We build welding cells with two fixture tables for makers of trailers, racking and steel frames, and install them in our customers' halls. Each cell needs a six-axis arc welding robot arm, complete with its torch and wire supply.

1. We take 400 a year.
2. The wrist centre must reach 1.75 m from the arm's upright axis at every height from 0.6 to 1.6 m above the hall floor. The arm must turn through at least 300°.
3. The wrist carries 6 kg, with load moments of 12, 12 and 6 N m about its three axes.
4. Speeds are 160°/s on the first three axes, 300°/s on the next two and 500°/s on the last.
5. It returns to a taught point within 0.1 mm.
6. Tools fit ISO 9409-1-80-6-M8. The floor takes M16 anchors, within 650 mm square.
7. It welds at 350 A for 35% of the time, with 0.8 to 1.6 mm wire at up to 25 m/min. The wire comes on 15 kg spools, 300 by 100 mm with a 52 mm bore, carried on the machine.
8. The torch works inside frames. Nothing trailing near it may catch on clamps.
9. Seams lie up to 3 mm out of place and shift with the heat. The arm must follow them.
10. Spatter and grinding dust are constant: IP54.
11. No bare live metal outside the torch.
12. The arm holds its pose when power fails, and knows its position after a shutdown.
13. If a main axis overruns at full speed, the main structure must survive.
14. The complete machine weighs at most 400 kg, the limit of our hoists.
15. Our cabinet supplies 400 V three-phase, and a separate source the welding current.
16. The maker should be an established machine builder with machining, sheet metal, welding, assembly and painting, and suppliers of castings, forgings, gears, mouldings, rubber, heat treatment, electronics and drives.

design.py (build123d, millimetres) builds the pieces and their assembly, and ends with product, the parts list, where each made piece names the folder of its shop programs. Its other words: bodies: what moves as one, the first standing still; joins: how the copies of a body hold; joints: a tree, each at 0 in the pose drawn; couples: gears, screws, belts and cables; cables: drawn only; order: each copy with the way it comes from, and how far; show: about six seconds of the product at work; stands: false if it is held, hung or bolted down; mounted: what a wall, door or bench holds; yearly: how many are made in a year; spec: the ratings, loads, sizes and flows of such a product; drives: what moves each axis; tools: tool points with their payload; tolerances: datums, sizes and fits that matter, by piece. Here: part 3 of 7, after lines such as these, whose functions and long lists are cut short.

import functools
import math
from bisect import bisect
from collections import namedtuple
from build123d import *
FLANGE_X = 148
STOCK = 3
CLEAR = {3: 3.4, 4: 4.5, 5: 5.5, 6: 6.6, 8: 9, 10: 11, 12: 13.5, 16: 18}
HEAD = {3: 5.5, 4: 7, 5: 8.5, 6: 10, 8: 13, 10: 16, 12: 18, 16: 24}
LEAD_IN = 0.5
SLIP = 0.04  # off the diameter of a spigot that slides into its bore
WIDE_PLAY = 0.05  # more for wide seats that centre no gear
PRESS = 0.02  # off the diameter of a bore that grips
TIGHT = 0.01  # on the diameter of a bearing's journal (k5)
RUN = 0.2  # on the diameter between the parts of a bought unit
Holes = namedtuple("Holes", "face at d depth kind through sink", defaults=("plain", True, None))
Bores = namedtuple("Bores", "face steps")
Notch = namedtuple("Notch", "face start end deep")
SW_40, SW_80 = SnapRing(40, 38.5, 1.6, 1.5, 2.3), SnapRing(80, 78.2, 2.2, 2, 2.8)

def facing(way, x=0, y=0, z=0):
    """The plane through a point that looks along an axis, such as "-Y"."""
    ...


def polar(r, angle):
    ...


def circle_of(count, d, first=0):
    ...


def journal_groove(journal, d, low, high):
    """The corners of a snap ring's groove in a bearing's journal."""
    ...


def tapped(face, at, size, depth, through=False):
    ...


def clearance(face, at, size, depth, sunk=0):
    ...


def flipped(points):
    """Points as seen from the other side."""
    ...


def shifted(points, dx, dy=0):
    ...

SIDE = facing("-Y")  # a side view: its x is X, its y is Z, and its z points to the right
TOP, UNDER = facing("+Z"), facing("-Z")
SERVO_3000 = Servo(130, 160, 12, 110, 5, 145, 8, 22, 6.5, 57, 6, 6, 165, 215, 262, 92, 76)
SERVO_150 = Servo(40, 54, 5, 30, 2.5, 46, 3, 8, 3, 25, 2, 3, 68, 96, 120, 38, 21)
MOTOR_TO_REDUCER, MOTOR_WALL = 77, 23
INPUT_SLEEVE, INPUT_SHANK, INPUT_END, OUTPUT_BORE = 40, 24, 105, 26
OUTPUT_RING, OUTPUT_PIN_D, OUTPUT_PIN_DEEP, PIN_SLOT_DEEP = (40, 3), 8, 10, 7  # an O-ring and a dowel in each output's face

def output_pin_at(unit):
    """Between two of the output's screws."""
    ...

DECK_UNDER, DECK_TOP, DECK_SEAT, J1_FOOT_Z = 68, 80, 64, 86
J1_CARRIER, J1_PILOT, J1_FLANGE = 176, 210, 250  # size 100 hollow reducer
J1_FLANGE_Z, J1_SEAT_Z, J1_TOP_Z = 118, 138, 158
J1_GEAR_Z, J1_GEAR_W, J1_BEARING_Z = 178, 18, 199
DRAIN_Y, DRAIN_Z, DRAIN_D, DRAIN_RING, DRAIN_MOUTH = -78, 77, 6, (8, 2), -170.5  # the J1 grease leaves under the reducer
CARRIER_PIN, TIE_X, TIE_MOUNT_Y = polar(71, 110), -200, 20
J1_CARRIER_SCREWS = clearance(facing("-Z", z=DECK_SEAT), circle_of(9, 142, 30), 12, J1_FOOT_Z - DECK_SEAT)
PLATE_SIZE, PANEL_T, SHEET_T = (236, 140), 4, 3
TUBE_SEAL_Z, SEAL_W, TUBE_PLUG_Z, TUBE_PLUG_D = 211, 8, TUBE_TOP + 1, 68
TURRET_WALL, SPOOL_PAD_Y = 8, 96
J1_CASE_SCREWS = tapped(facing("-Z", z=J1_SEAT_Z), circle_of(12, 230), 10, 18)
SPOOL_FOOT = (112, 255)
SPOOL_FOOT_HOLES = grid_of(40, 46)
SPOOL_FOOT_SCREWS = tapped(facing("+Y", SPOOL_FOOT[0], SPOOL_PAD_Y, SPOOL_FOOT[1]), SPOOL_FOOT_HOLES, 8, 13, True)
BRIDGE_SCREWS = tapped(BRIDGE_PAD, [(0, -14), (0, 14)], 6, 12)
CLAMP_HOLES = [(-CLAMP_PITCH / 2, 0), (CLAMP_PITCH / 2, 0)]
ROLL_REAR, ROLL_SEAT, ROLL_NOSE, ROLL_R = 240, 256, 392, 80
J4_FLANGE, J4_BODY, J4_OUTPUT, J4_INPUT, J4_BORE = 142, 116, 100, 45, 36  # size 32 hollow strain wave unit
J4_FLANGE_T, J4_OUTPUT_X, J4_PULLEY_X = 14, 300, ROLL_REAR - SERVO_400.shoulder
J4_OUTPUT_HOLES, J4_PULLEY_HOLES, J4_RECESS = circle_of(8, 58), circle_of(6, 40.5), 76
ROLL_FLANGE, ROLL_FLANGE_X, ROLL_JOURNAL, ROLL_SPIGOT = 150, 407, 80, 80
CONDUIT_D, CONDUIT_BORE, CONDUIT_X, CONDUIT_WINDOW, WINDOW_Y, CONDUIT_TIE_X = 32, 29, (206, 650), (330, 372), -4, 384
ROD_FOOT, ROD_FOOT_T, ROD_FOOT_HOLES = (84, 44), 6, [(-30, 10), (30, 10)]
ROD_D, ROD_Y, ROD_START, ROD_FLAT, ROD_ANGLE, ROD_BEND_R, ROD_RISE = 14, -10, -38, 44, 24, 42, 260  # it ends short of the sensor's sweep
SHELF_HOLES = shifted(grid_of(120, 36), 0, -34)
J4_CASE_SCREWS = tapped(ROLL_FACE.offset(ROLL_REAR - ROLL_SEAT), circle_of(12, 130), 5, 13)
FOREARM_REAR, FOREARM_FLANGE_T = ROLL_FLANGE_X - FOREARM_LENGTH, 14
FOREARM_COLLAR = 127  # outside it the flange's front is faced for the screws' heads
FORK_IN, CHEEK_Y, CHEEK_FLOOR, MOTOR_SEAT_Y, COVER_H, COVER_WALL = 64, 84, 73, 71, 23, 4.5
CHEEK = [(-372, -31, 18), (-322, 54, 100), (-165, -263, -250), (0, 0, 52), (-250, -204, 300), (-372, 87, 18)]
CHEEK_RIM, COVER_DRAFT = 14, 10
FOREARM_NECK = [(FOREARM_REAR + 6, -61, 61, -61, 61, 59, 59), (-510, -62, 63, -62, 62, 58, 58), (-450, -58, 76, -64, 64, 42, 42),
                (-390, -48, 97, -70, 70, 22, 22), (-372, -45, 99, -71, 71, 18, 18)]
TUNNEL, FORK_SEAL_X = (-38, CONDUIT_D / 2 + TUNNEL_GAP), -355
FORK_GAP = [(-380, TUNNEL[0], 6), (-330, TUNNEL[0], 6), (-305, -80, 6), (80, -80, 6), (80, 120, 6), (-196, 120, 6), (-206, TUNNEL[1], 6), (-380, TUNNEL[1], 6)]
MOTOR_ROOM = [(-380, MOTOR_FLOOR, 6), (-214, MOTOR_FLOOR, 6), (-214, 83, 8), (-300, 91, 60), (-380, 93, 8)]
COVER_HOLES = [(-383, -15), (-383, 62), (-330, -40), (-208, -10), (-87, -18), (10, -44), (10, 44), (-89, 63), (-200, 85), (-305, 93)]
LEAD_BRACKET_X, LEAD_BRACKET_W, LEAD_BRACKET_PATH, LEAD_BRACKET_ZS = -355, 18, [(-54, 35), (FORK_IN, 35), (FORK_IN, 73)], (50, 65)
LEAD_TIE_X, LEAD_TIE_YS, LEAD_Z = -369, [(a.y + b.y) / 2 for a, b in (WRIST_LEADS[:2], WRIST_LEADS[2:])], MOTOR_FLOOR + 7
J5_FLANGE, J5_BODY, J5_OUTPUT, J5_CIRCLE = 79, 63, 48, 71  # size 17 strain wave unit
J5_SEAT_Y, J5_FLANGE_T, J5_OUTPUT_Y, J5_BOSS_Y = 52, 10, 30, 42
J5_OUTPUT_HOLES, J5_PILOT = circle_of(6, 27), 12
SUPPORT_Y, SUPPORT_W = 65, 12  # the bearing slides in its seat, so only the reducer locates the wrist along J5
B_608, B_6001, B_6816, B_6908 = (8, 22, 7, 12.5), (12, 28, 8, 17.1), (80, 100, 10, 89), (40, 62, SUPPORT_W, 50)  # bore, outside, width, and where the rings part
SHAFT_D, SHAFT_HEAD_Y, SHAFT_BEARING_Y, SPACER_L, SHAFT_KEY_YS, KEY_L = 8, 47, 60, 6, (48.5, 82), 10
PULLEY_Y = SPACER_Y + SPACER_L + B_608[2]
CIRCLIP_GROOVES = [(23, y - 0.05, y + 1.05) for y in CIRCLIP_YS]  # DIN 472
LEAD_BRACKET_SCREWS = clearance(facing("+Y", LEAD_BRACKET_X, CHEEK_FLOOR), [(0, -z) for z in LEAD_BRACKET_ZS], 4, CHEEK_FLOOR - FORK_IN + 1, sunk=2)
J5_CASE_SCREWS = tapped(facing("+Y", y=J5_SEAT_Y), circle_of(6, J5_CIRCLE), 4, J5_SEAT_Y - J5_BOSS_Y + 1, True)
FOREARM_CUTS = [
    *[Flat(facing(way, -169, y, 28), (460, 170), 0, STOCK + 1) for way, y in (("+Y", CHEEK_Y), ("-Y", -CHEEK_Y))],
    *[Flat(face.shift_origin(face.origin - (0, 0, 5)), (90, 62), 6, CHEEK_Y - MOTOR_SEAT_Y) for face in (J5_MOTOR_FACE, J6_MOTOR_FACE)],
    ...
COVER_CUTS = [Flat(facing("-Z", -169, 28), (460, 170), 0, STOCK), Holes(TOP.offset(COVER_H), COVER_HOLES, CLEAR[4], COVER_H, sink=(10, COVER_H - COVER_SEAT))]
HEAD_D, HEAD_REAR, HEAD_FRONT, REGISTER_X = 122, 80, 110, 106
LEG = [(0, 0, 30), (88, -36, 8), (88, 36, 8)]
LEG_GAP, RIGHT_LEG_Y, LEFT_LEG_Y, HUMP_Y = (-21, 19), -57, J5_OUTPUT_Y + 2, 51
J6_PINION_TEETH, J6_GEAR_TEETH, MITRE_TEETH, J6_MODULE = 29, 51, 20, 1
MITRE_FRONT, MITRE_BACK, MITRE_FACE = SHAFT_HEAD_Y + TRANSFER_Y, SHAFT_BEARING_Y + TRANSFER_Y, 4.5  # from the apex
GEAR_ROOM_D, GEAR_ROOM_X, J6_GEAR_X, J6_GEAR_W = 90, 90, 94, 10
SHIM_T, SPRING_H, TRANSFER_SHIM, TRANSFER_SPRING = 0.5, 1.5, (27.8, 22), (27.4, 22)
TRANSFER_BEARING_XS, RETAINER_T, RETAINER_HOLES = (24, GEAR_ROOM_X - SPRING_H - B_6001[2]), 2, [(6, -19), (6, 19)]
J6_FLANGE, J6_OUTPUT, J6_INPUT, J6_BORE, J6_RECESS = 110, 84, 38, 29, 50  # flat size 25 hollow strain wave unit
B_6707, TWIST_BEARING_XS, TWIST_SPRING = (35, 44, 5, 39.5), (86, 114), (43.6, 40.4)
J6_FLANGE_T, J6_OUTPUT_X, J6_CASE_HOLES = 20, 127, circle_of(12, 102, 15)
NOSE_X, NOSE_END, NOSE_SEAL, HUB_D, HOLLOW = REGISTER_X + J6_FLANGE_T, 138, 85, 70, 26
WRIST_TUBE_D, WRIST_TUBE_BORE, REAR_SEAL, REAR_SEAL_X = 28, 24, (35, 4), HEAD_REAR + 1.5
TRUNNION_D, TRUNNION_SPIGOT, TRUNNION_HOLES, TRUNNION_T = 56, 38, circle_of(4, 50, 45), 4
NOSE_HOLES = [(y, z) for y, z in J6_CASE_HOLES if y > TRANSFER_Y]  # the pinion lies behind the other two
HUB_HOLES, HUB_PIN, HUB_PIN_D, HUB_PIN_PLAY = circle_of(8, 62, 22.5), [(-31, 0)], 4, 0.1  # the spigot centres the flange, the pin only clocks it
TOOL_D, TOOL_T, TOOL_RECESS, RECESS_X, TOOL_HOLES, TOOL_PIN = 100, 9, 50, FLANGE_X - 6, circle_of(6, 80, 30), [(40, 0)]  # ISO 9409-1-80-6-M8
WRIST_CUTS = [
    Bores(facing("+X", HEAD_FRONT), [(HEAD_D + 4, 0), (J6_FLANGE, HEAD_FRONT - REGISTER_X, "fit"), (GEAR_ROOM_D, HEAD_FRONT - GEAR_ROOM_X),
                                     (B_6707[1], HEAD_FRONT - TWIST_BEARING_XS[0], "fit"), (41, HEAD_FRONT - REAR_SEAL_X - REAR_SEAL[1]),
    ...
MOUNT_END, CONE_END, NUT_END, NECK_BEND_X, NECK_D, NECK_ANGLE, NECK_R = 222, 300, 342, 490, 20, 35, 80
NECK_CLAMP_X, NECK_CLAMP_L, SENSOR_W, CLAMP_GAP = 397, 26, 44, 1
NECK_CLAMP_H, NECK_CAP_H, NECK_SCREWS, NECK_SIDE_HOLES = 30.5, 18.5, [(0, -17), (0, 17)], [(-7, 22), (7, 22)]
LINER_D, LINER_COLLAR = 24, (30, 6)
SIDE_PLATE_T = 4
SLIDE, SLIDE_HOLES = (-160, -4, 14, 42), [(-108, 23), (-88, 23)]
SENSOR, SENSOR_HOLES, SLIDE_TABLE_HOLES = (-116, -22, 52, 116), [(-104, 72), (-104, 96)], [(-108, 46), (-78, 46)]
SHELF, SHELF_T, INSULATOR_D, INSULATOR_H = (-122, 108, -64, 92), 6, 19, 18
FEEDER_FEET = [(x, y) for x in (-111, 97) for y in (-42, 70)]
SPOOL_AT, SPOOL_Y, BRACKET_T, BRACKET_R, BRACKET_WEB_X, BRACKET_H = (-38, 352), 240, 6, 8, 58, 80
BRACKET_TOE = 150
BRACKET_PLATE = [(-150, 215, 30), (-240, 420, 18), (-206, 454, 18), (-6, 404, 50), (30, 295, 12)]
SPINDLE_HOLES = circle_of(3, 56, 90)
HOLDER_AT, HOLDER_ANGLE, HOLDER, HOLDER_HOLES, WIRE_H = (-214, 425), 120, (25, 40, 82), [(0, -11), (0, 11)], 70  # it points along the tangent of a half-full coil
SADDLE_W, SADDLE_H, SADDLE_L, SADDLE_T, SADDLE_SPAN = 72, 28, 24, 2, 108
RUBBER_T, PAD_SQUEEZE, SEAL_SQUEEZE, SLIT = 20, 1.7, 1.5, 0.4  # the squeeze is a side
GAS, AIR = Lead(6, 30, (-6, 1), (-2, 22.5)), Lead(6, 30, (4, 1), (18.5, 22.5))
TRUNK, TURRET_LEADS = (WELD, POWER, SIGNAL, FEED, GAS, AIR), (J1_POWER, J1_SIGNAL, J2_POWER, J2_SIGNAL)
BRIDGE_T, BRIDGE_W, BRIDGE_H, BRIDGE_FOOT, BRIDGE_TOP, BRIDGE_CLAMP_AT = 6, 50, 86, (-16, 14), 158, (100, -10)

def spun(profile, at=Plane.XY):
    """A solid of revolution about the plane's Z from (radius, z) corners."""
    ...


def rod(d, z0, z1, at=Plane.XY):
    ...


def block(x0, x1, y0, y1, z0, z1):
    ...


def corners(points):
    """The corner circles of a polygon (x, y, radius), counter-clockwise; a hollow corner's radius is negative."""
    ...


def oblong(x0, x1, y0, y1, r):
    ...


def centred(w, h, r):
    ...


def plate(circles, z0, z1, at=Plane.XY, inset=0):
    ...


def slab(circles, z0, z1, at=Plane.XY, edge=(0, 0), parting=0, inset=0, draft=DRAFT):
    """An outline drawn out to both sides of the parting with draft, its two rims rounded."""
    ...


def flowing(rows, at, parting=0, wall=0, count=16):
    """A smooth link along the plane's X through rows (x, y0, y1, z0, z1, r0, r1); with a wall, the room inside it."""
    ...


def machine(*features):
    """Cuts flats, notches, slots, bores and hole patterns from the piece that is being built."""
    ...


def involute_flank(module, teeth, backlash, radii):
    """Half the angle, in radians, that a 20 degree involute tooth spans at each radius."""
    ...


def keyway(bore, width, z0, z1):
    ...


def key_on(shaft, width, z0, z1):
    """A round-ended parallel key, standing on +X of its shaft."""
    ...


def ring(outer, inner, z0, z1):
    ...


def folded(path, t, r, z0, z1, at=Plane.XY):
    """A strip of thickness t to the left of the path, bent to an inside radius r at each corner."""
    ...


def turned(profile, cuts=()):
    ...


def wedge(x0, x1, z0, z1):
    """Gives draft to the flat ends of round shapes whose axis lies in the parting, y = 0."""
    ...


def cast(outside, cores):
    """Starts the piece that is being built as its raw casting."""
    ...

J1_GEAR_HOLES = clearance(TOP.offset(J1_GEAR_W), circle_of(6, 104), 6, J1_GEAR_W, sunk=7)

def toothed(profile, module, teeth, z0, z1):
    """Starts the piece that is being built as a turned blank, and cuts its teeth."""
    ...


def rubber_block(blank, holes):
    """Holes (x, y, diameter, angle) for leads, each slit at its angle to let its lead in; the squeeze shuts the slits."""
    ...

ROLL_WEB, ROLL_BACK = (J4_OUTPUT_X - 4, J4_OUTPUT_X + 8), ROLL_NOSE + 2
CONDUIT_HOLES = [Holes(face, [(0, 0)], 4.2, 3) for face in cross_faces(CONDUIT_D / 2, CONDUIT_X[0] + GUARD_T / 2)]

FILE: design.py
def make_torch_conduit():
    """Keeps the torch cable and the wrist motors' leads off all that turns in J4."""
    with BuildPart() as part:
        add(ring(CONDUIT_D, CONDUIT_BORE, *CONDUIT_X))
        add(block(-CONDUIT_D, WINDOW_Y, -CONDUIT_D, CONDUIT_D, *CONDUIT_WINDOW), mode=Mode.SUBTRACT)
        machine(*CONDUIT_HOLES)
    return part.part


# ================================================================ forearm
FOREARM_AXIS = facing("+X", FOREARM_REAR)


@functools.cache
def forearm_outside():
    pocket = slab(CHEEK, CHEEK_FLOOR, CHEEK_Y + 5, SIDE, (3, 0), parting=CHEEK_Y + 5, inset=CHEEK_RIM - 0.5, draft=3)
    pocket &= slab(oblong(-400, -61, -100, 150, 5), FORK_IN, CHEEK_Y + 6, SIDE, parting=CHEEK_Y + 6, draft=3)
    with BuildPart() as part:
        add(slab(CHEEK, -CHEEK_Y - STOCK, CHEEK_Y + STOCK, SIDE, draft=1))
        add(flowing(FOREARM_NECK, SIDE, count=10))
        add(rod(ROLL_FLANGE, -9, 20, FOREARM_AXIS) & wedge(FOREARM_REAR - 4, FOREARM_REAR + FOREARM_FLANGE_T + STOCK, -99, 99))
        add(rod(ROLL_SPIGOT + 2 * STOCK, -12, 0, FOREARM_AXIS) & wedge(FOREARM_REAR - 8.5, FOREARM_REAR + 20, -99, 99))
        add([pocket, pocket.mirror(Plane.XZ)], mode=Mode.SUBTRACT)
    return part.part


@functools.cache
def forearm_cores():
    """The hollow neck, the motors' room and the gap of the fork, as one core."""
    with BuildPart() as core:
        add(slab(corners(FORK_GAP), -FORK_IN, FORK_IN, SIDE, draft=1))
        add(spun([(0, J5_BOSS_Y), (45, J5_BOSS_Y), (47, FORK_IN - 3), (50, FORK_IN), (0, FORK_IN)], facing("+Y")), mode=Mode.SUBTRACT)
        add(spun([(0, FORK_IN - 3), (40, FORK_IN - 3), (43, FORK_IN), (0, FORK_IN)], SIDE), mode=Mode.SUBTRACT)
        add(slab(corners(MOTOR_ROOM), -FORK_IN, FORK_IN, SIDE, draft=1))
        add(flowing([(FOREARM_REAR + 20, *FOREARM_NECK[0][1:]), *FOREARM_NECK[1:-1], (-366, -44, 98, -69, 69, 18, 18)], SIDE, wall=6.5, count=10))
        add(rod(68, -45, 25, FOREARM_AXIS))
    return [core.part]


def make_forearm():
    r = ROLL_FLANGE / 2 + 4
    with BuildPart() as part:
        cast(forearm_outside(), forearm_cores())
        add(spun([(0, -12), (r, -12), (r, 0), ((ROLL_SPIGOT - SLIP) / 2, 0), ((ROLL_SPIGOT - SLIP) / 2, LEAD_IN - 5), (ROLL_SPIGOT / 2 - LEAD_IN, -5), (0, -5)], FOREARM_AXIS), mode=Mode.SUBTRACT)
        add(ring(2 * r, FOREARM_COLLAR, FOREARM_FLANGE_T, FOREARM_FLANGE_T + STOCK + 1).moved(FOREARM_AXIS.location), mode=Mode.SUBTRACT)
        machine(*FOREARM_CUTS)
    return part.part


LEAD_BRACKET_TAPS = tapped(facing("+Y", y=FORK_IN), LEAD_BRACKET_SCREWS.at, 4, SHEET_T, True)
TIE_TONGUES = [outline for y in LEAD_TIE_YS for x in [LEAD_TIE_X - LEAD_BRACKET_X] for outline in (oblong(x - 5, 0, y - 6, y + 6, 1), oblong(x - 8, x - 4, y - 8, y + 8, 1.5))]


def make_lead_bracket():
    """Ends the slack coil: the wrist motors' leads are tied in pairs to its two tongues."""
    with BuildPart() as part:
        add(folded(LEAD_BRACKET_PATH, SHEET_T, SHEET_T, -LEAD_BRACKET_W / 2, LEAD_BRACKET_W / 2, facing("+X")))
        add([plate(outline, 0, SHEET_T, TOP.offset(LEAD_BRACKET_PATH[0][1])) for outline in TIE_TONGUES])
        machine(LEAD_BRACKET_TAPS)
    return part.part


def make_fork_seal():
    """Shuts the neck against the arc's dust, and turns round the torch conduit."""
    outline = oblong(-FORK_IN - SEAL_SQUEEZE, FORK_IN + SEAL_SQUEEZE, TUNNEL[0] - 1, TUNNEL[1] + 1, 1)
    with BuildPart() as part:
        add(plate(outline, 0, RUBBER_T))
        machine(Holes(TOP.offset(RUBBER_T), [(0, 0)], CONDUIT_D + 2 * RUN, RUBBER_T))
    return part.part


def belt_cover_outside():
    """The right cover, its seat on z = 0."""
    return slab(CHEEK, -2, COVER_H, edge=(0, 5), parting=-2, inset=1.1, draft=COVER_DRAFT)


def belt_cover_cores():
    """The belt's room between the screws' bosses, on one print."""
    room = slab(CHEEK, -16, COVER_H - 4, edge=(0, 3), parting=-2, inset=1.1 + COVER_WALL, draft=COVER_DRAFT)
    return [room - [spun([(0, -2), (7.5, -2), (9.5, COVER_H), (0, COVER_H)], TOP.shift_origin((x, y, 0))) for x, y in COVER_HOLES]]


def make_right_belt_cover():
    with BuildPart() as part:
        cast(belt_cover_outside(), belt_cover_cores())
        machine(*COVER_CUTS)
    return part.part


def make_left_belt_cover():
    with BuildPart() as part:
        add(make_right_belt_cover())
        mirror(about=Plane.XZ, mode=Mode.REPLACE)
    return part.part


# The pieces on the J5 axis have their z along it, outward from the middle of the wrist.
def bearing_bore(z0, z1):
    """One bore for two 608 bearings, with the grooves of the two DIN 472 circlips between them, from the outer end inward."""
    r = B_608[1] / 2
    grooves = [corner for d, low, high in CIRCLIP_GROOVES[::-1] for corner in ((r, high), (d / 2, high), (d / 2, low), (r, low))]
    return [(r + LEAD_IN, z1), (r, z1 - LEAD_IN), *grooves, (r, z0 + LEAD_IN), (r + LEAD_IN, z0)]


CAP_Y, CAP_T, CARTRIDGE_END = J5_SEAT_Y + J5_FLANGE_T, 6, PULLEY_Y
INPUT_CAP = [(J5_OUTPUT / 2 - LEAD_IN, CAP_Y - 2.5), ((J5_OUTPUT - SLIP) / 2, CAP_Y - 2), ((J5_OUTPUT - SLIP) / 2, CAP_Y), (J5_FLANGE / 2, CAP_Y), (J5_FLANGE / 2, CAP_Y + CAP_T),
             (17, CAP_Y + CAP_T), (17, CARTRIDGE_END), *bearing_bore(CAP_Y - 2.5, CARTRIDGE_END)]
INPUT_CAP_CUTS = [clearance(TOP.offset(CAP_Y + CAP_T), J5_CASE_SCREWS.at, 4, CAP_T)]
TRUNNION_Y = -RIGHT_LEG_Y
SUPPORT_END = SUPPORT_Y + SUPPORT_W
SUPPORT_GROOVE = (SW_40.groove, SUPPORT_END, SUPPORT_END + SW_40.groove_w)
TRUNNION = [(TRUNNION_SPIGOT / 2 - LEAD_IN, TRUNNION_Y - 4), ((TRUNNION_SPIGOT - SLIP) / 2, TRUNNION_Y - 3.5), ((TRUNNION_SPIGOT - SLIP) / 2, TRUNNION_Y),
            (TRUNNION_D / 2, TRUNNION_Y), (TRUNNION_D / 2, TRUNNION_Y + TRUNNION_T), (22, TRUNNION_Y + TRUNNION_T), (22, SUPPORT_Y), (20 + TIGHT / 2, SUPPORT_Y),
            *journal_groove(B_6908[0], *SUPPORT_GROOVE), (20 + TIGHT / 2, CARTRIDGE_END - LEAD_IN), (19.5, CARTRIDGE_END), *bearing_bore(TRUNNION_Y - 4, CARTRIDGE_END)]
TRUNNION_CUTS = [clearance(UNDER.offset(-TRUNNION_Y), TRUNNION_HOLES, 3, TRUNNION_T)]


def make_input_cap():
    return turned(INPUT_CAP, INPUT_CAP_CUTS)


def make_trunnion():
    return turned(TRUNNION, TRUNNION_CUTS)


def make_trunnion_shim():
    with BuildPart() as part:
        add(ring(TRUNNION_D, TRUNNION_SPIGOT + 0.5, 0, SHIM_T))
        machine(clearance(TOP.offset(SHIM_T), TRUNNION_HOLES, 3, SHIM_T))
    return part.part


SHAFT_END = MOTOR_SEAT_Y + SERVO_150.tip
PULLEY_SHAFT = [(0, SHAFT_HEAD_Y - 2), (5.25, SHAFT_HEAD_Y - 2), (5.25, SHAFT_HEAD_Y), (SHAFT_D / 2, SHAFT_HEAD_Y), (SHAFT_D / 2, SHAFT_END - LEAD_IN), (SHAFT_D / 2 - LEAD_IN, SHAFT_END), (0, SHAFT_END)]
SHAFT_TAP = tapped(TOP.offset(SHAFT_END), [(0, 0)], 3, 8)
KEY_DEEP = 1.2


def make_pulley_shaft():
    with BuildPart() as part:
        add(spun(PULLEY_SHAFT))
        add([key_on(SHAFT_D, 2, y, y + KEY_L) for y in SHAFT_KEY_YS], mode=Mode.SUBTRACT)
        machine(SHAFT_TAP)
    return part.part


# ================================================================ wrist
WRIST_AXIS = facing("+X")


@functools.cache
def wrist_outside():
    with BuildPart() as part:
        head = spun([(0, HEAD_REAR - 4), (HEAD_D / 2 - 6, HEAD_REAR - 4), (HEAD_D / 2, HEAD_REAR + 2), (HEAD_D / 2, HEAD_FRONT + 5), (0, HEAD_FRONT + 5)], WRIST_AXIS)
        add(head & wedge(HEAD_REAR - 2, HEAD_FRONT + 3.5, -99, 99))
        add(slab(LEG, -LEFT_LEG_Y - STOCK, 1 - RIGHT_LEG_Y, SIDE, (2, 0)) & rod(HEAD_D - 1, -40, HEAD_FRONT, WRIST_AXIS))
        add(slab([(0, -0.5, 32), (0, 0.5, 32)], 10, STOCK - RIGHT_LEG_Y, SIDE))
        add(slab(oblong(54, 95, -27, 27, 8), -HUMP_Y, -10, SIDE, (4, 0)))
    return part.part


@functools.cache
def wrist_cores():
    """The gap between the legs, and the torch cable's way through the head."""
    return [slab(oblong(-55, HEAD_REAR, -75, 75, 8), -LEG_GAP[1], -LEG_GAP[0], SIDE, draft=1) + rod(26, HEAD_REAR - 10, HEAD_FRONT + 30, WRIST_AXIS)]


def make_wrist_body():
    with BuildPart() as part:
        cast(wrist_outside(), wrist_cores())
        machine(*WRIST_CUTS)
    return part.part


# The pieces on the J6 axis and on the transfer line have their z along it, from the J5 axis.
# The nose clamps the reducer's flange, and stands 0.2 off the head on liquid gasket.
NOSE = [(J6_FLANGE / 2 + LEAD_IN, HEAD_FRONT + 0.2), (HEAD_D / 2, HEAD_FRONT + 0.2), (HEAD_D / 2, NOSE_END - 3), (HEAD_D / 2 - 3, NOSE_END), (NOSE_SEAL / 2 + LEAD_IN, NOSE_END),
        (NOSE_SEAL / 2, NOSE_END - LEAD_IN), (NOSE_SEAL / 2, NOSE_END - SEAL_W), (40, NOSE_END - SEAL_W), (40, J6_OUTPUT_X + 1), (J6_OUTPUT / 2 + 1, J6_OUTPUT_X + 1), (J6_OUTPUT / 2 + 1, NOSE_X),
        ((J6_FLANGE + WIDE_PLAY) / 2, NOSE_X), ((J6_FLANGE + WIDE_PLAY) / 2, HEAD_FRONT + 0.7)]
NOSE_CUTS = [clearance(TOP.offset(NOSE_END), NOSE_HOLES, 4, NOSE_END - NOSE_X, sunk=5), Notch(TOP.offset(NOSE_END), (-67, 0), (-50, 0), 4)]
TOOL_BACK, HUB_SPIGOT = FLANGE_X - TOOL_T, (J6_RECESS - SLIP) / 2
HUB_END, TWIST_SPRING_X = TWIST_BEARING_XS[1] - LEAD_IN, TWIST_BEARING_XS[1] + B_6707[2]
TOOL_FLANGE = [(WRIST_TUBE_D / 2, TWIST_SPRING_X + SPRING_H), (B_6707[1] / 2, TWIST_SPRING_X + SPRING_H), (B_6707[1] / 2, HUB_END + LEAD_IN), (B_6707[1] / 2 + LEAD_IN, HUB_END),
               (HUB_SPIGOT - LEAD_IN, HUB_END), (HUB_SPIGOT, HUB_END + LEAD_IN), (HUB_SPIGOT, J6_OUTPUT_X), (HUB_D / 2 - LEAD_IN, J6_OUTPUT_X),
               (HUB_D / 2, J6_OUTPUT_X + 1.5), (HUB_D / 2, TOOL_BACK), (TOOL_D / 2, TOOL_BACK), (TOOL_D / 2, FLANGE_X - LEAD_IN), (TOOL_D / 2 - LEAD_IN, FLANGE_X),
               (TOOL_RECESS / 2 + LEAD_IN, FLANGE_X), (TOOL_RECESS / 2, FLANGE_X - LEAD_IN), (TOOL_RECESS / 2, RECESS_X), (WRIST_TUBE_D / 2 + LEAD_IN, RECESS_X), (WRIST_TUBE_D / 2, RECESS_X - LEAD_IN)]

TOOL_SCREWS = tapped(TOP.offset(FLANGE_X), TOOL_HOLES, 8, TOOL_T, True)
HUB_SCREWS = clearance(TOP.offset(FLANGE_X), HUB_HOLES, 4, FLANGE_X - J6_OUTPUT_X, sunk=5)
TOOL_FLANGE_CUTS = [HUB_SCREWS, TOOL_SCREWS, Holes(HUB_SCREWS.face, HUB_PIN, HUB_PIN_D + HUB_PIN_PLAY, HUB_SCREWS.depth, "ream"), Bores(facing("+Z", *TOOL_PIN[0], FLANGE_X), [(8, 8, "fit")]),
                    Notch(HUB_SCREWS.face, (-56, 0), (-50, 0), TOOL_T + 0.5)]
TUBE_R = (WRIST_TUBE_D - SLIP) / 2
WRIST_TUBE = [(WRIST_TUBE_BORE / 2 + 1, HEAD_REAR - 1), (TUBE_R - LEAD_IN, HEAD_REAR - 1), (TUBE_R, HEAD_REAR + 0.5), (TUBE_R, RECESS_X), (17, RECESS_X), (17, RECESS_X + 2),
              (WRIST_TUBE_BORE / 2 + 1, RECESS_X + 2), (WRIST_TUBE_BORE / 2, RECESS_X + 1), (WRIST_TUBE_BORE / 2, HEAD_REAR)]
J6_GEAR_TIP, J6_PINION_TIP, J6_PINION_X, J6_PINION_W = J6_MODULE * (J6_GEAR_TEETH + 2), J6_MODULE * (J6_PINION_TEETH + 2), J6_GEAR_X - 1, J6_GEAR_W + 2
J6_GEAR = [(J6_INPUT / 2 + LEAD_IN, J6_GEAR_W), ((J6_INPUT - PRESS) / 2, J6_GEAR_W - LEAD_IN), ((J6_INPUT - PRESS) / 2, 0), (J6_GEAR_TIP / 2, 0), (J6_GEAR_TIP / 2, J6_GEAR_W)]
J6_PINION = [(4.3, 0), (J6_PINION_TIP / 2, 0), (J6_PINION_TIP / 2, J6_PINION_W), ((SHAFT_D - PRESS) / 2, J6_PINION_W), ((SHAFT_D - PRESS) / 2, 0.3)]
TRANSFER_END, TRANSFER_JOURNAL, TRANSFER_KEY_XS = J6_PINION_X + J6_PINION_W, B_6001[0] + TIGHT, (MITRE_FRONT + 1.5, J6_PINION_X + 1)
TRANSFER_COLLAR, MITRE_SEAT = (TRANSFER_BEARING_XS[0] + B_6001[2], TRANSFER_BEARING_XS[1]), SHAFT_D + PRESS
TRANSFER_SHAFT = [(0, MITRE_FRONT), (SHAFT_D / 2 - LEAD_IN, MITRE_FRONT), (MITRE_SEAT / 2, MITRE_FRONT + LEAD_IN), (MITRE_SEAT / 2, MITRE_BACK), (5.5, MITRE_BACK),
                  (TRANSFER_JOURNAL / 2, MITRE_BACK + LEAD_IN), (TRANSFER_JOURNAL / 2, TRANSFER_COLLAR[0]), (7.5, TRANSFER_COLLAR[0]), (7.5, TRANSFER_COLLAR[1]),
                  (TRANSFER_JOURNAL / 2, TRANSFER_COLLAR[1]), (TRANSFER_JOURNAL / 2, J6_PINION_X - LEAD_IN), (5.5, J6_PINION_X),
                  (SHAFT_D / 2, J6_PINION_X), (SHAFT_D / 2, TRANSFER_END - LEAD_IN), (SHAFT_D / 2 - LEAD_IN, TRANSFER_END), (0, TRANSFER_END)]


def make_wrist_nose():
    return turned(NOSE, NOSE_CUTS)


def make_tool_flange():
    return turned(TOOL_FLANGE, TOOL_FLANGE_CUTS)


def make_wrist_tube():
    """Lines the torch cable's way through the reducer, and carries the rear seal."""
    return turned(WRIST_TUBE)


def make_transfer_shaft():
    with BuildPart() as part:
        add(spun(TRANSFER_SHAFT))
        add([key_on(SHAFT_D, 2, x, x + KEY_L) for x in TRANSFER_KEY_XS], mode=Mode.SUBTRACT)
    return part.part


def make_bearing_retainer():
    """Holds the transfer shaft's front bearing; its screws lie beside the pinion."""
    with BuildPart() as part:
        add([rod(32, 0, RETAINER_T), plate([(*at, 4.5) for at in RETAINER_HOLES], 0, RETAINER_T)])
        machine(Holes(TOP.offset(RETAINER_T), [(0, 0)], 24, RETAINER_T), clearance(TOP.offset(RETAINER_T), RETAINER_HOLES, 3, RETAINER_T))
    return part.part


def make_twist_gear():
    with BuildPart() as part:
        toothed([(r + (r == J6_GEAR_TIP / 2), z) for r, z in J6_GEAR], J6_MODULE, J6_GEAR_TEETH, 0, J6_GEAR_W)
        add(keyway(J6_INPUT, 3, 0, J6_GEAR_W), mode=Mode.SUBTRACT)
    return part.part


def make_twist_pinion():
    with BuildPart() as part:
        toothed([(r + (r == J6_PINION_TIP / 2), z) for r, z in J6_PINION], J6_MODULE, J6_PINION_TEETH, 0, J6_PINION_W)
        add(keyway(SHAFT_D, 2, 0, J6_PINION_W), mode=Mode.SUBTRACT)
    return part.part


# ================================================================ brackets
NOZZLE_FRAME = Pos(NECK_BEND_X, 0, 0) * Rot(0, NECK_ANGLE, 0)  # in the wrist's frame; its X runs along the nozzle


def from_nozzle(points):
    """Points beside the nozzle, in the wrist's side view."""
    return [((p := (NOZZLE_FRAME * Pos(u, 0, v)).position).X, p.Z) for u, v in points]


CLAMP_BLOCK_CUTS = [tapped(facing("-Z", z=CLAMP_GAP / 2), NECK_SCREWS, 5, 13),
                    *[tapped(facing(way, y=y), points, 4, 8) for way, y, points in (("-Y", -SENSOR_W / 2, NECK_SIDE_HOLES), ("+Y", SENSOR_W / 2, flipped(NECK_SIDE_HOLES)))]]
CLAMP_CAP_CUTS = [clearance(facing("-Z", z=-NECK_CAP_H), NECK_SCREWS, 5, NECK_CAP_H)]


def clamp_half(z0, z1, cuts):
    with BuildPart() as part:
        add(block(-NECK_CLAMP_L / 2, NECK_CLAMP_L / 2, -SENSOR_W / 2, SENSOR_W / 2, z0, z1))
        add(rod(LINER_D, -NECK_CLAMP_L, NECK_CLAMP_L, WRIST_AXIS), mode=Mode.SUBTRACT)
        machine(*cuts)
    return part.part


def make_neck_clamp():
    return clamp_half(CLAMP_GAP / 2, NECK_CLAMP_H, CLAMP_BLOCK_CUTS)


def make_neck_clamp_cap():
    return clamp_half(-NECK_CAP_H, -CLAMP_GAP / 2, CLAMP_CAP_CUTS)


SENSOR_ARM_HOLES = shifted(NECK_SIDE_HOLES, NECK_CLAMP_X) + from_nozzle(SLIDE_HOLES)


def make_sensor_arm():
    a, b, c, d = SENSOR_ARM_HOLES
    with BuildPart() as part:
        add(plate([(*p, 7) for p in (a, b, d, c)], 0, SIDE_PLATE_T))
        machine(clearance(TOP.offset(SIDE_PLATE_T), SENSOR_ARM_HOLES, 4, SIDE_PLATE_T))
    return part.part


def make_sensor_plate():
    with BuildPart() as part:
        add(plate(corners([(-115, 39, 3), (-71, 39, 3), (-71, 58, 3), (-92, 58, 3), (-92, 104, 3), (-115, 104, 3)]), 0, SIDE_PLATE_T))
        machine(clearance(TOP.offset(SIDE_PLATE_T), SENSOR_HOLES + SLIDE_TABLE_HOLES, 4, SIDE_PLATE_T))
    return part.part


SHELF_TAPS = tapped(TOP.offset(SHELF_T), FEEDER_FEET, 6, SHELF_T, True)


def make_feeder_shelf():
    with BuildPart() as part:
        add(plate(oblong(*SHELF, 8), 0, SHELF_T))
        machine(clearance(TOP.offset(SHELF_T), SHELF_HOLES, 8, SHELF_T), SHELF_TAPS)
    return part.part


def make_rod_foot():
    with BuildPart() as part:
        add(plate(centred(*ROD_FOOT, 6), 0, ROD_FOOT_T))
        machine(clearance(TOP.offset(ROD_FOOT_T), ROD_FOOT_HOLES, 6, ROD_FOOT_T))
    return part.part


def bent_line(first, angle, radius, second):
    """A centre line along +X that turns toward +Z, or toward -Z if the angle is negative."""
    bend = Edge.make_tangent_arc((first, 0, 0), (1, 0, 0), (first + polar(radius, abs(angle))[1], 0, math.copysign(radius - polar(radius, angle)[0], angle)))
    return Wire([Edge.make_line((0, 0, 0), bend @ 0), bend, Edge.make_line(bend @ 1, bend @ 1 + (bend % 1) * second)])


def make_cable_rod():
    with BuildPart() as part:
        add(Solid.sweep(Face(Wire.make_circle(ROD_D / 2, Plane.YZ)), bent_line(ROD_FLAT, ROD_ANGLE, ROD_BEND_R, ROD_RISE)))
    return part.part


BRACKET_Z = (SPOOL_FOOT[1] - BRACKET_H / 2, SPOOL_FOOT[1] + BRACKET_H / 2)
BRACKET_ROOT = BRACKET_WEB_X - BRACKET_R - 8
BRACKET_PATH = [(BRACKET_ROOT, SPOOL_Y - BRACKET_T), (BRACKET_WEB_X, SPOOL_Y - BRACKET_T), (BRACKET_WEB_X, SPOOL_PAD_Y), (BRACKET_TOE, SPOOL_PAD_Y)]
BRACKET_OUTLINE = [(BRACKET_ROOT, BRACKET_Z[0], 0), (BRACKET_ROOT, BRACKET_Z[1], 0), *BRACKET_PLATE[::-1]]
HOLDER_FRAME = Plane((HOLDER_AT[0], SPOOL_Y, HOLDER_AT[1]), x_dir=(polar(1, HOLDER_ANGLE)[0], 0, polar(1, HOLDER_ANGLE)[1]), z_dir=(0, 1, 0))
BRACKET_BACK = facing("-Y", y=SPOOL_Y - BRACKET_T)
SPINDLE_SCREWS = clearance(BRACKET_BACK, shifted(SPINDLE_HOLES, *SPOOL_AT), 8, BRACKET_T)
HOLDER_SCREWS = clearance(BRACKET_BACK, [((p := HOLDER_FRAME.from_local_coords(at)).X, p.Z) for at in HOLDER_HOLES], 6, BRACKET_T)


def make_spool_bracket():
    with BuildPart() as part:
        add(folded(BRACKET_PATH, BRACKET_T, BRACKET_R, *BRACKET_Z))
        add(plate(corners(BRACKET_OUTLINE), -SPOOL_Y, BRACKET_T - SPOOL_Y, SIDE))
        machine(clearance(SPOOL_FOOT_SCREWS.face.offset(BRACKET_T), SPOOL_FOOT_HOLES, 8, BRACKET_T), SPINDLE_SCREWS, HOLDER_SCREWS)
    return part.part


HOLDER_MOUTH = facing("+X", HOLDER[0] / 2, 0, WIRE_H)
HOLDER_CUTS = [tapped(UNDER, HOLDER_HOLES, 6, 13), tapped(HOLDER_MOUTH, [(0, 0)], 12, HOLDER[0], True)]


def make_conduit_holder():
    with BuildPart() as part:
        Box(*HOLDER, align=(Align.CENTER, Align.CENTER, Align.MIN))
        machine(*HOLDER_CUTS)
    return part.part


SADDLE_PATH = [(-SADDLE_SPAN / 2, 0), (-SADDLE_W / 2, 0), (-SADDLE_W / 2, SADDLE_H), (SADDLE_W / 2, SADDLE_H), (SADDLE_W / 2, 0), (SADDLE_SPAN / 2, 0)]


def make_harness_clamp():
    with BuildPart() as part:
        add(folded(SADDLE_PATH, SADDLE_T, SADDLE_T, -SADDLE_L / 2, SADDLE_L / 2, SIDE))
        machine(clearance(TOP.offset(SADDLE_T), CLAMP_HOLES, 6, SADDLE_T))
    return part.part


def make_harness_pad():
    """Grips each line of the harness once the clamp is screwed down."""
    outline = oblong(-SADDLE_W / 2, SADDLE_W / 2, -PAD_SQUEEZE, SADDLE_H + PAD_SQUEEZE, 4)
    return rubber_block(plate(outline, 0, RUBBER_T), [(*lead.clamp, lead.d, 90 if lead in (GAS, AIR) else -90) for lead in TRUNK])


BRIDGE_PATH = [(BRIDGE_FOOT[0], 0), (BRIDGE_FOOT[1] + BRIDGE_T, 0), (BRIDGE_FOOT[1] + BRIDGE_T, BRIDGE_H - BRIDGE_T), (BRIDGE_TOP, BRIDGE_H - BRIDGE_T)]
BRIDGE_HOLES = clearance(TOP.offset(BRIDGE_T), BRIDGE_SCREWS.at, 6, BRIDGE_T)
BRIDGE_TAPS = tapped(TOP.offset(BRIDGE_H), shifted(CLAMP_HOLES, *BRIDGE_CLAMP_AT), 6, BRIDGE_T, True)


def make_harness_bridge():
    with BuildPart() as part:
        add(folded(BRIDGE_PATH, BRIDGE_T, BRIDGE_T, -BRIDGE_W / 2, BRIDGE_W / 2, SIDE))
        machine(BRIDGE_HOLES, BRIDGE_TAPS)
    return part.part


# ================================================================ bought: drives
# Bought units are drawn by their mounting faces and the parts that turn, without windings, discs, splines or balls
def plug_size(servo):
    return {130: 22, 60: 11, 40: 8}[servo.frame]


def plug_at(servo, which):
    """Where the lead leaves a motor's power (-1) or encoder (1) plug, which points toward the shaft."""
    size = plug_size(servo)
    return which * 0.7 * size, servo.frame / 2 + 0.5 * size, 6 - (servo.stator if which < 0 else servo.brake)


def plug_on(servo, which, z0, z1):
    size = plug_size(servo)
    x, y, z = plug_at(servo, which)
    middle = (z0 + z1) / 2
    return block(x - 0.45 * size, x + 0.45 * size, servo.cap / 2 - 0.4 * size - 2, y, middle - 0.45 * size, middle + 0.45 * size) + rod(size - 0.4, middle - 0.6 * size, z, TOP.shift_origin((x, y, 0)))


def servo_section(servo, z0, z1):
    flats, diagonal = servo.frame - 1, servo.circle - HEAD[servo.screw] - 2
    return plate(centred(flats, flats, 0), z0, z1) & plate(centred(diagonal, diagonal, 0), z0, z1).rotate(Axis.Z, 45)


@functools.cache
def make_servo_stator(servo):
    with BuildPart() as part:
        add(plate(centred(servo.frame, servo.frame, 0), -servo.flange, 0) & rod(servo.corner, -servo.flange, 0))
        add([servo_section(servo, -servo.stator, -servo.flange), rod(servo.pilot - SLIP, 0, servo.pilot_h)])
        add([rod(servo.rotor + 1.4, -servo.stator, -servo.flange - 6), rod(servo.shaft + 3 + RUN, -servo.stator, servo.pilot_h)], mode=Mode.SUBTRACT)
        machine(clearance(TOP, circle_of(4, servo.circle, 45), servo.screw, servo.flange))
    return part.part


def shaft_tap(servo):
    return tapped(TOP.offset(servo.tip), [(0, 0)], servo.end_tap, 2.6 * servo.end_tap)


@functools.cache
def make_servo_rotor(servo):
    journal, pack, tail = servo.shaft / 2 + 1.5, (4 - servo.stator, -servo.flange - 10), -servo.brake - 10
    with BuildPart() as part:
        add(spun([(0, tail), (journal, tail), (journal, pack[0]), (servo.rotor / 2, pack[0]), (servo.rotor / 2, pack[1]), (journal, pack[1]), (journal, servo.shoulder),
                  (servo.shaft / 2, servo.shoulder), (servo.shaft / 2, servo.tip - LEAD_IN), (servo.shaft / 2 - LEAD_IN, servo.tip), (0, servo.tip)]))
        add(key_on(servo.shaft, servo.key, servo.shoulder + 2, servo.tip - 2))
        machine(shaft_tap(servo))
    return part.part


@functools.cache
def make_servo_brake(servo):
    with BuildPart() as part:
        add([servo_section(servo, -servo.brake, -servo.stator), plug_on(servo, -1, -servo.brake, -servo.stator)])
        add(rod(servo.shaft + 3 + RUN, -servo.brake, -servo.stator), mode=Mode.SUBTRACT)
    return part.part


@functools.cache
def make_servo_encoder(servo):
    r, end = servo.cap / 2, -servo.length
    with BuildPart() as part:
        add([spun([(0, end), (0.86 * r, end), (0.97 * r, end + 0.1 * r), (r, -servo.brake), (0, -servo.brake)]), plug_on(servo, 1, end, -servo.brake)])
        add(rod(servo.shaft + 3 + RUN, -servo.brake - 12, -servo.brake), mode=Mode.SUBTRACT)
    return part.part


def o_ring_groove(pilot, z):
    """The groove of a 3 mm O-ring in a pilot, as corners of its profile from low z to high."""
    return [(pilot / 2, z - 2), (pilot / 2 - 2.4, z - 2), (pilot / 2 - 2.4, z + 2), (pilot / 2, z + 2)]


O_RING_Z = 8  # from the reducer's flange


def make_o_ring(pilot):
    with BuildPart() as part:
        Torus(pilot / 2 - 1.2, 1.5)
    return part.part


def make_face_ring(bore, cord):
    with BuildPart() as part:
        Torus((bore + cord) / 2, cord / 2)
    return part.part


def make_cycloid_case(unit):
    bore, race = (unit.output + RUN) / 2, unit.output / 2 + 6 + RUN / 2
    count, size, circle = unit.case_screws
    with BuildPart() as part:
        add(spun([(bore, -unit.pilot_l), (unit.pilot / 2 - 1, -unit.pilot_l), ((unit.pilot - SLIP) / 2, 1 - unit.pilot_l), *o_ring_groove(unit.pilot - SLIP, -O_RING_Z), ((unit.pilot - SLIP) / 2, 0),
                  (unit.flange / 2, 0), (unit.flange / 2, unit.flange_t), (unit.nose / 2, unit.flange_t), (unit.nose / 2, unit.nose_z), (bore, unit.nose_z),
                  (bore, unit.nose_z - 8), (race, unit.nose_z - 8), (race, 0), (bore, 0)]))
        machine(clearance(TOP.offset(unit.flange_t), circle_of(count, circle), size, unit.flange_t))
    return part.part


def cycloid_taps(unit):
    count, size, circle = unit.output_screws
    return tapped(TOP.offset(unit.output_z), circle_of(count, circle), size, 20)


def make_cycloid_output(unit):
    r, step = (unit.output - SLIP) / 2, SERVO_3000.tip + 9 - MOTOR_TO_REDUCER
    with BuildPart() as part:
        add(spun([(INPUT_SLEEVE / 2 + 1, 1 - unit.pilot_l), (r, 1 - unit.pilot_l), (r, RUN / 2), (r + 6, RUN / 2), (r + 6, unit.nose_z - 8 - RUN / 2), (r, unit.nose_z - 8 - RUN / 2),
                  (r, unit.output_z - LEAD_IN), (r - LEAD_IN, unit.output_z), (OUTPUT_BORE / 2, unit.output_z), (OUTPUT_BORE / 2, step), (INPUT_SLEEVE / 2 + 1, step)]))
        machine(cycloid_taps(unit), Holes(TOP.offset(unit.output_z), [output_pin_at(unit)], OUTPUT_PIN_D, OUTPUT_PIN_DEEP, through=False))
    return part.part


def make_input_gear():
    servo, floor = SERVO_3000, SERVO_3000.tip + 1
    with BuildPart() as part:
        add(spun([(servo.shaft / 2, servo.shoulder), (INPUT_SLEEVE / 2, servo.shoulder), (INPUT_SLEEVE / 2, floor + 3), (INPUT_SLEEVE / 2 - 2, floor + 6), (INPUT_SHANK / 2, floor + 6),
                  (INPUT_SHANK / 2, INPUT_END - 1), (INPUT_SHANK / 2 - 1, INPUT_END), (CLEAR[6] / 2, INPUT_END), (CLEAR[6] / 2, floor), (servo.shaft / 2, floor)]))
        add(keyway(servo.shaft, servo.key, servo.shoulder, floor), mode=Mode.SUBTRACT)
    return part.part


J1_CARRIER_TAPS = tapped(UNDER.offset(-J1_FOOT_Z), J1_CARRIER_SCREWS.at, 12, 21)
J1_INPUT_TAPS = tapped(TOP.offset(J1_GEAR_Z), J1_GEAR_HOLES.at, 6, 10, True)


def make_j1_reducer_case():
    bore, pilot, low = (J1_CARRIER + RUN) / 2, (J1_PILOT - SLIP) / 2, J1_FOOT_Z + 10
    with BuildPart() as part:
        add(spun([(bore, low), (J1_PILOT / 2, low), (J1_PILOT / 2, J1_FLANGE_Z), (J1_FLANGE / 2, J1_FLANGE_Z), (J1_FLANGE / 2, J1_SEAT_Z), (pilot, J1_SEAT_Z),
                  *o_ring_groove(2 * pilot, J1_SEAT_Z + O_RING_Z), (pilot, J1_TOP_Z - 1), (pilot - 1, J1_TOP_Z), (bore, J1_TOP_Z), (bore, J1_SEAT_Z), (bore + 8, J1_SEAT_Z), (bore + 8, low + 12), (bore, low + 12)]))
        machine(clearance(TOP.offset(J1_SEAT_Z), J1_CASE_SCREWS.at, 10, J1_SEAT_Z - J1_FLANGE_Z))
    return part.part


def make_j1_reducer_carrier():
    r, low, high = (J1_CARRIER - SLIP) / 2, J1_FOOT_Z + 22 + RUN / 2, J1_SEAT_Z - RUN / 2
    with BuildPart() as part:
        add(spun([(36, J1_FOOT_Z), (r - LEAD_IN, J1_FOOT_Z), (r, J1_FOOT_Z + LEAD_IN), (r, low), (r + 8, low), (r + 8, high), (r, high), (r, J1_TOP_Z - 2),
                  (42 + RUN / 2, J1_TOP_Z - 2), (42 + RUN / 2, 130), (36, 130)]))
        add([rod(DRAIN_D, J1_FOOT_Z, low + 10, TOP.shift_origin((0, DRAIN_Y, 0))), rod(DRAIN_D, -DRAIN_Y, r + 9, facing("-Y", z=low + 6))], mode=Mode.SUBTRACT)
        machine(J1_CARRIER_TAPS, Holes(J1_CARRIER_TAPS.face, flipped([CARRIER_PIN]), OUTPUT_PIN_D, OUTPUT_PIN_DEEP, through=False))
    return part.part


def make_j1_reducer_input():
    r = 38 - SLIP / 2
    return turned([(32, 130 + RUN), (42, 130 + RUN), (42, J1_GEAR_Z - 10), (60, J1_GEAR_Z - 10), (60, J1_GEAR_Z), (r, J1_GEAR_Z), (r, J1_GEAR_Z + 3), (32, J1_GEAR_Z + 3)], [J1_INPUT_TAPS])


# The J4 reducer has its z along the roll axis, from the elbow's axis.
J4_REAR, J4_WEB_X, J4_CAM = ROLL_SEAT - J4_FLANGE_T, ROLL_SEAT + 18, 82
J4_OUTPUT_TAPS = tapped(TOP.offset(ROLL_WEB[0]), J4_OUTPUT_HOLES, 6, 15)
J4_INPUT_END = J4_PULLEY_X - 3
J4_INPUT_TAPS = tapped(UNDER.offset(-J4_INPUT_END), J4_PULLEY_HOLES, 3, 9)


def make_j4_reducer_case():
    """Its rear wall holds the input's bearing and seal."""
    front, mouth, bore = J4_OUTPUT_X - 8, (J4_INPUT + RUN) / 2, (J4_OUTPUT + RUN) / 2
    return turned([(mouth, J4_REAR), (J4_FLANGE / 2, J4_REAR), (J4_FLANGE / 2, ROLL_SEAT),
                   ((J4_BODY - SLIP) / 2, ROLL_SEAT), ((J4_BODY - SLIP) / 2, front - 1), (J4_BODY / 2 - 1, front), (bore, front),
                   (bore, front - 6), (bore + 4, front - 6), (bore + 4, front - 18), (bore, front - 18), (bore, ROLL_SEAT), (mouth, ROLL_SEAT)],
                  [clearance(TOP.offset(ROLL_SEAT), J4_CASE_SCREWS.at, 5, J4_FLANGE_T)])


def make_j4_reducer_output():
    r, race = J4_OUTPUT / 2, J4_OUTPUT_X - 14 - RUN / 2
    return turned([(J4_CAM / 2, ROLL_SEAT + 1), (r, ROLL_SEAT + 1), (r, race - 12 + RUN), (r + 4, race - 12 + RUN), (r + 4, race), (r, race), (r, J4_OUTPUT_X), (J4_RECESS / 2, J4_OUTPUT_X),
                   (J4_RECESS / 2, ROLL_WEB[0]), (J4_BORE / 2, ROLL_WEB[0]), (J4_BORE / 2, J4_WEB_X), (J4_CAM / 2, J4_WEB_X)], [J4_OUTPUT_TAPS])


def make_j4_wave_generator():
    r, cam = (J4_INPUT - SLIP) / 2, (J4_CAM - RUN) / 2
    return turned([(J4_BORE / 2, J4_INPUT_END), (r, J4_INPUT_END), (r, ROLL_SEAT + RUN), (cam, ROLL_SEAT + RUN), (cam, J4_WEB_X - RUN), (J4_BORE / 2, J4_WEB_X - RUN)], [J4_INPUT_TAPS])


# The J5 reducer has its z along the J5 axis, outward from the middle of the wrist.
J5_OUTPUT_TAPS = tapped(UNDER.offset(-J5_OUTPUT_Y), J5_OUTPUT_HOLES, 5, 8)


def make_j5_reducer_case():
    bore, body, low = J5_OUTPUT / 2 + SLIP, (J5_BODY - SLIP) / 2, J5_OUTPUT_Y + 3
    return turned([(bore, low), (body - LEAD_IN, low), (body, low + LEAD_IN), (body, J5_SEAT_Y), (J5_FLANGE / 2, J5_SEAT_Y), (J5_FLANGE / 2, CAP_Y), (bore, CAP_Y),
                   (bore, low + 12), (bore + 3, low + 12), (bore + 3, low + 4), (bore, low + 4)], [clearance(TOP.offset(CAP_Y), J5_CASE_SCREWS.at, 4, J5_FLANGE_T)])


def make_j5_reducer_output():
    r, low = (J5_OUTPUT - SLIP) / 2, J5_OUTPUT_Y + 7 + RUN / 2
    pilot, tip = (J5_PILOT - SLIP) / 2, J5_OUTPUT_Y - 6
    return turned([(0, tip), (pilot - LEAD_IN, tip), (pilot, tip + LEAD_IN), (pilot, J5_OUTPUT_Y), (r, J5_OUTPUT_Y), (r, low), (r + 3, low), (r + 3, low + 8 - RUN), (r, low + 8 - RUN),
                   (r, CAP_Y - 4), (21.1, CAP_Y - 4), (21.1, 43), (0, 43)], [J5_OUTPUT_TAPS])


def make_j5_wave_generator():
    with BuildPart() as part:
        add(spun([(SHAFT_D / 2, SHAFT_HEAD_Y), (21, SHAFT_HEAD_Y), (21, SHAFT_HEAD_Y + 9), (8, SHAFT_HEAD_Y + 9), (8, SHAFT_BEARING_Y - 3), (5.75, SHAFT_BEARING_Y - 3), (5.75, SHAFT_BEARING_Y), (SHAFT_D / 2, SHAFT_BEARING_Y)]))
        add(keyway(SHAFT_D, 2, SHAFT_HEAD_Y, SHAFT_BEARING_Y), mode=Mode.SUBTRACT)
    return part.part


# The J6 reducer has its z along the J6 axis, from the J5 axis.
J6_OUTPUT_TAPS = tapped(TOP.offset(J6_OUTPUT_X), HUB_HOLES, 4, 10.5)
J6_CAM, J6_CAM_X, J6_RACE, J6_RACE_X, HUB_PIN_DEEP = 72, (REGISTER_X, REGISTER_X + 7), 92, (REGISTER_X + 9, REGISTER_X + 17), 7


def make_j6_reducer_case():
    r, bore = (J6_FLANGE - SLIP) / 2, (J6_OUTPUT + RUN) / 2
    return turned([(bore, REGISTER_X), (r - LEAD_IN, REGISTER_X), (r, REGISTER_X + LEAD_IN), (r, NOSE_X), (bore, NOSE_X), (bore, J6_RACE_X[1]), (J6_RACE / 2, J6_RACE_X[1]),
                   (J6_RACE / 2, J6_RACE_X[0]), (bore, J6_RACE_X[0])], [clearance(TOP.offset(NOSE_X), J6_CASE_HOLES, 4, J6_FLANGE_T)])


def make_j6_reducer_output():
    r, race, low, high = J6_OUTPUT / 2, (J6_RACE - RUN) / 2, J6_RACE_X[0] + RUN / 2, J6_RACE_X[1] - RUN / 2
    return turned([(J6_CAM / 2, J6_CAM_X[0] + RUN), (r, J6_CAM_X[0] + RUN), (r, low), (race, low), (race, high), (r, high), (r, J6_OUTPUT_X), (J6_RECESS / 2, J6_OUTPUT_X),
                   (J6_RECESS / 2, J6_CAM_X[1]), (J6_CAM / 2, J6_CAM_X[1])],
                  [J6_OUTPUT_TAPS, Holes(J6_OUTPUT_TAPS.face, HUB_PIN, HUB_PIN_D, HUB_PIN_DEEP, through=False)])


def make_j6_reducer_input():
    r, cam, shoulder, journal = J6_INPUT / 2, (J6_CAM - RUN) / 2, J6_GEAR_X + J6_GEAR_W, (B_6707[0] + TIGHT) / 2
    (rear, front), width, face = TWIST_BEARING_XS, B_6707[2], J6_CAM_X[1] - 0.7
    with BuildPart() as part:
        add(spun([(J6_BORE / 2, rear), (journal - LEAD_IN, rear), (journal, rear + LEAD_IN), (journal, rear + width), (r - LEAD_IN, rear + width), (r, rear + width + LEAD_IN),
                  (r, shoulder), (r + 2, shoulder), (r + 2, J6_CAM_X[0] + RUN), (cam, J6_CAM_X[0] + RUN), (cam, face), (r, face), (r, front),
                  (journal, front), (journal, front + width - LEAD_IN), (journal - LEAD_IN, front + width), (J6_BORE / 2, front + width)]))
        add(key_on(J6_INPUT, 3, J6_GEAR_X + 1, shoulder - 1))
    return part.part


def make_mitre_gear():
    """A stock mitre gear, its apex at the origin and a tooth on +X."""
    m, half = J6_MODULE, math.sqrt(0.5)
    cone = m * MITRE_TEETH / 2 / half
    toe = 1 - MITRE_FACE / cone
    on_back = lambda h, f=1: ((cone + h) * half * f, (cone - h) * half * f)
    heights = [h * m for h in (-1.25, -0.85, -0.5, 0, 0.5, 1.2)]
    spans = involute_flank(m, MITRE_TEETH / half, 0.05 * m, [cone + h for h in heights])
    flank = [(on_back(h), (math.pi * half / MITRE_TEETH - span) * (cone + h)) for h, span in zip(heights, spans)]
    gap = [Vector(r, side * w, z) for side, row in ((-1, flank), (1, flank[::-1])) for (r, z), w in row]
    gap = Solid.make_loft([Wire.make_polygon([p * f for p in gap]) for f in (toe - 0.1, 1.08)], ruled=True)
    with BuildPart() as part:
        add(spun([(SHAFT_D / 2, MITRE_FRONT), (5.4, MITRE_FRONT), on_back(-1.5 * m, toe), on_back(m, toe), on_back(m), on_back(-2.5 * m), (8, MITRE_BACK - 7), (8, MITRE_BACK - 2),
                  (5.5, MITRE_BACK - 2), (5.5, MITRE_BACK), (SHAFT_D / 2, MITRE_BACK)]))
        add([gap.rotate(Axis.Z, (k + 0.5) * 360 / MITRE_TEETH) for k in range(MITRE_TEETH)], mode=Mode.SUBTRACT)
        add(keyway(SHAFT_D, 2, MITRE_FRONT - 1, MITRE_BACK), mode=Mode.SUBTRACT)
    return part.part
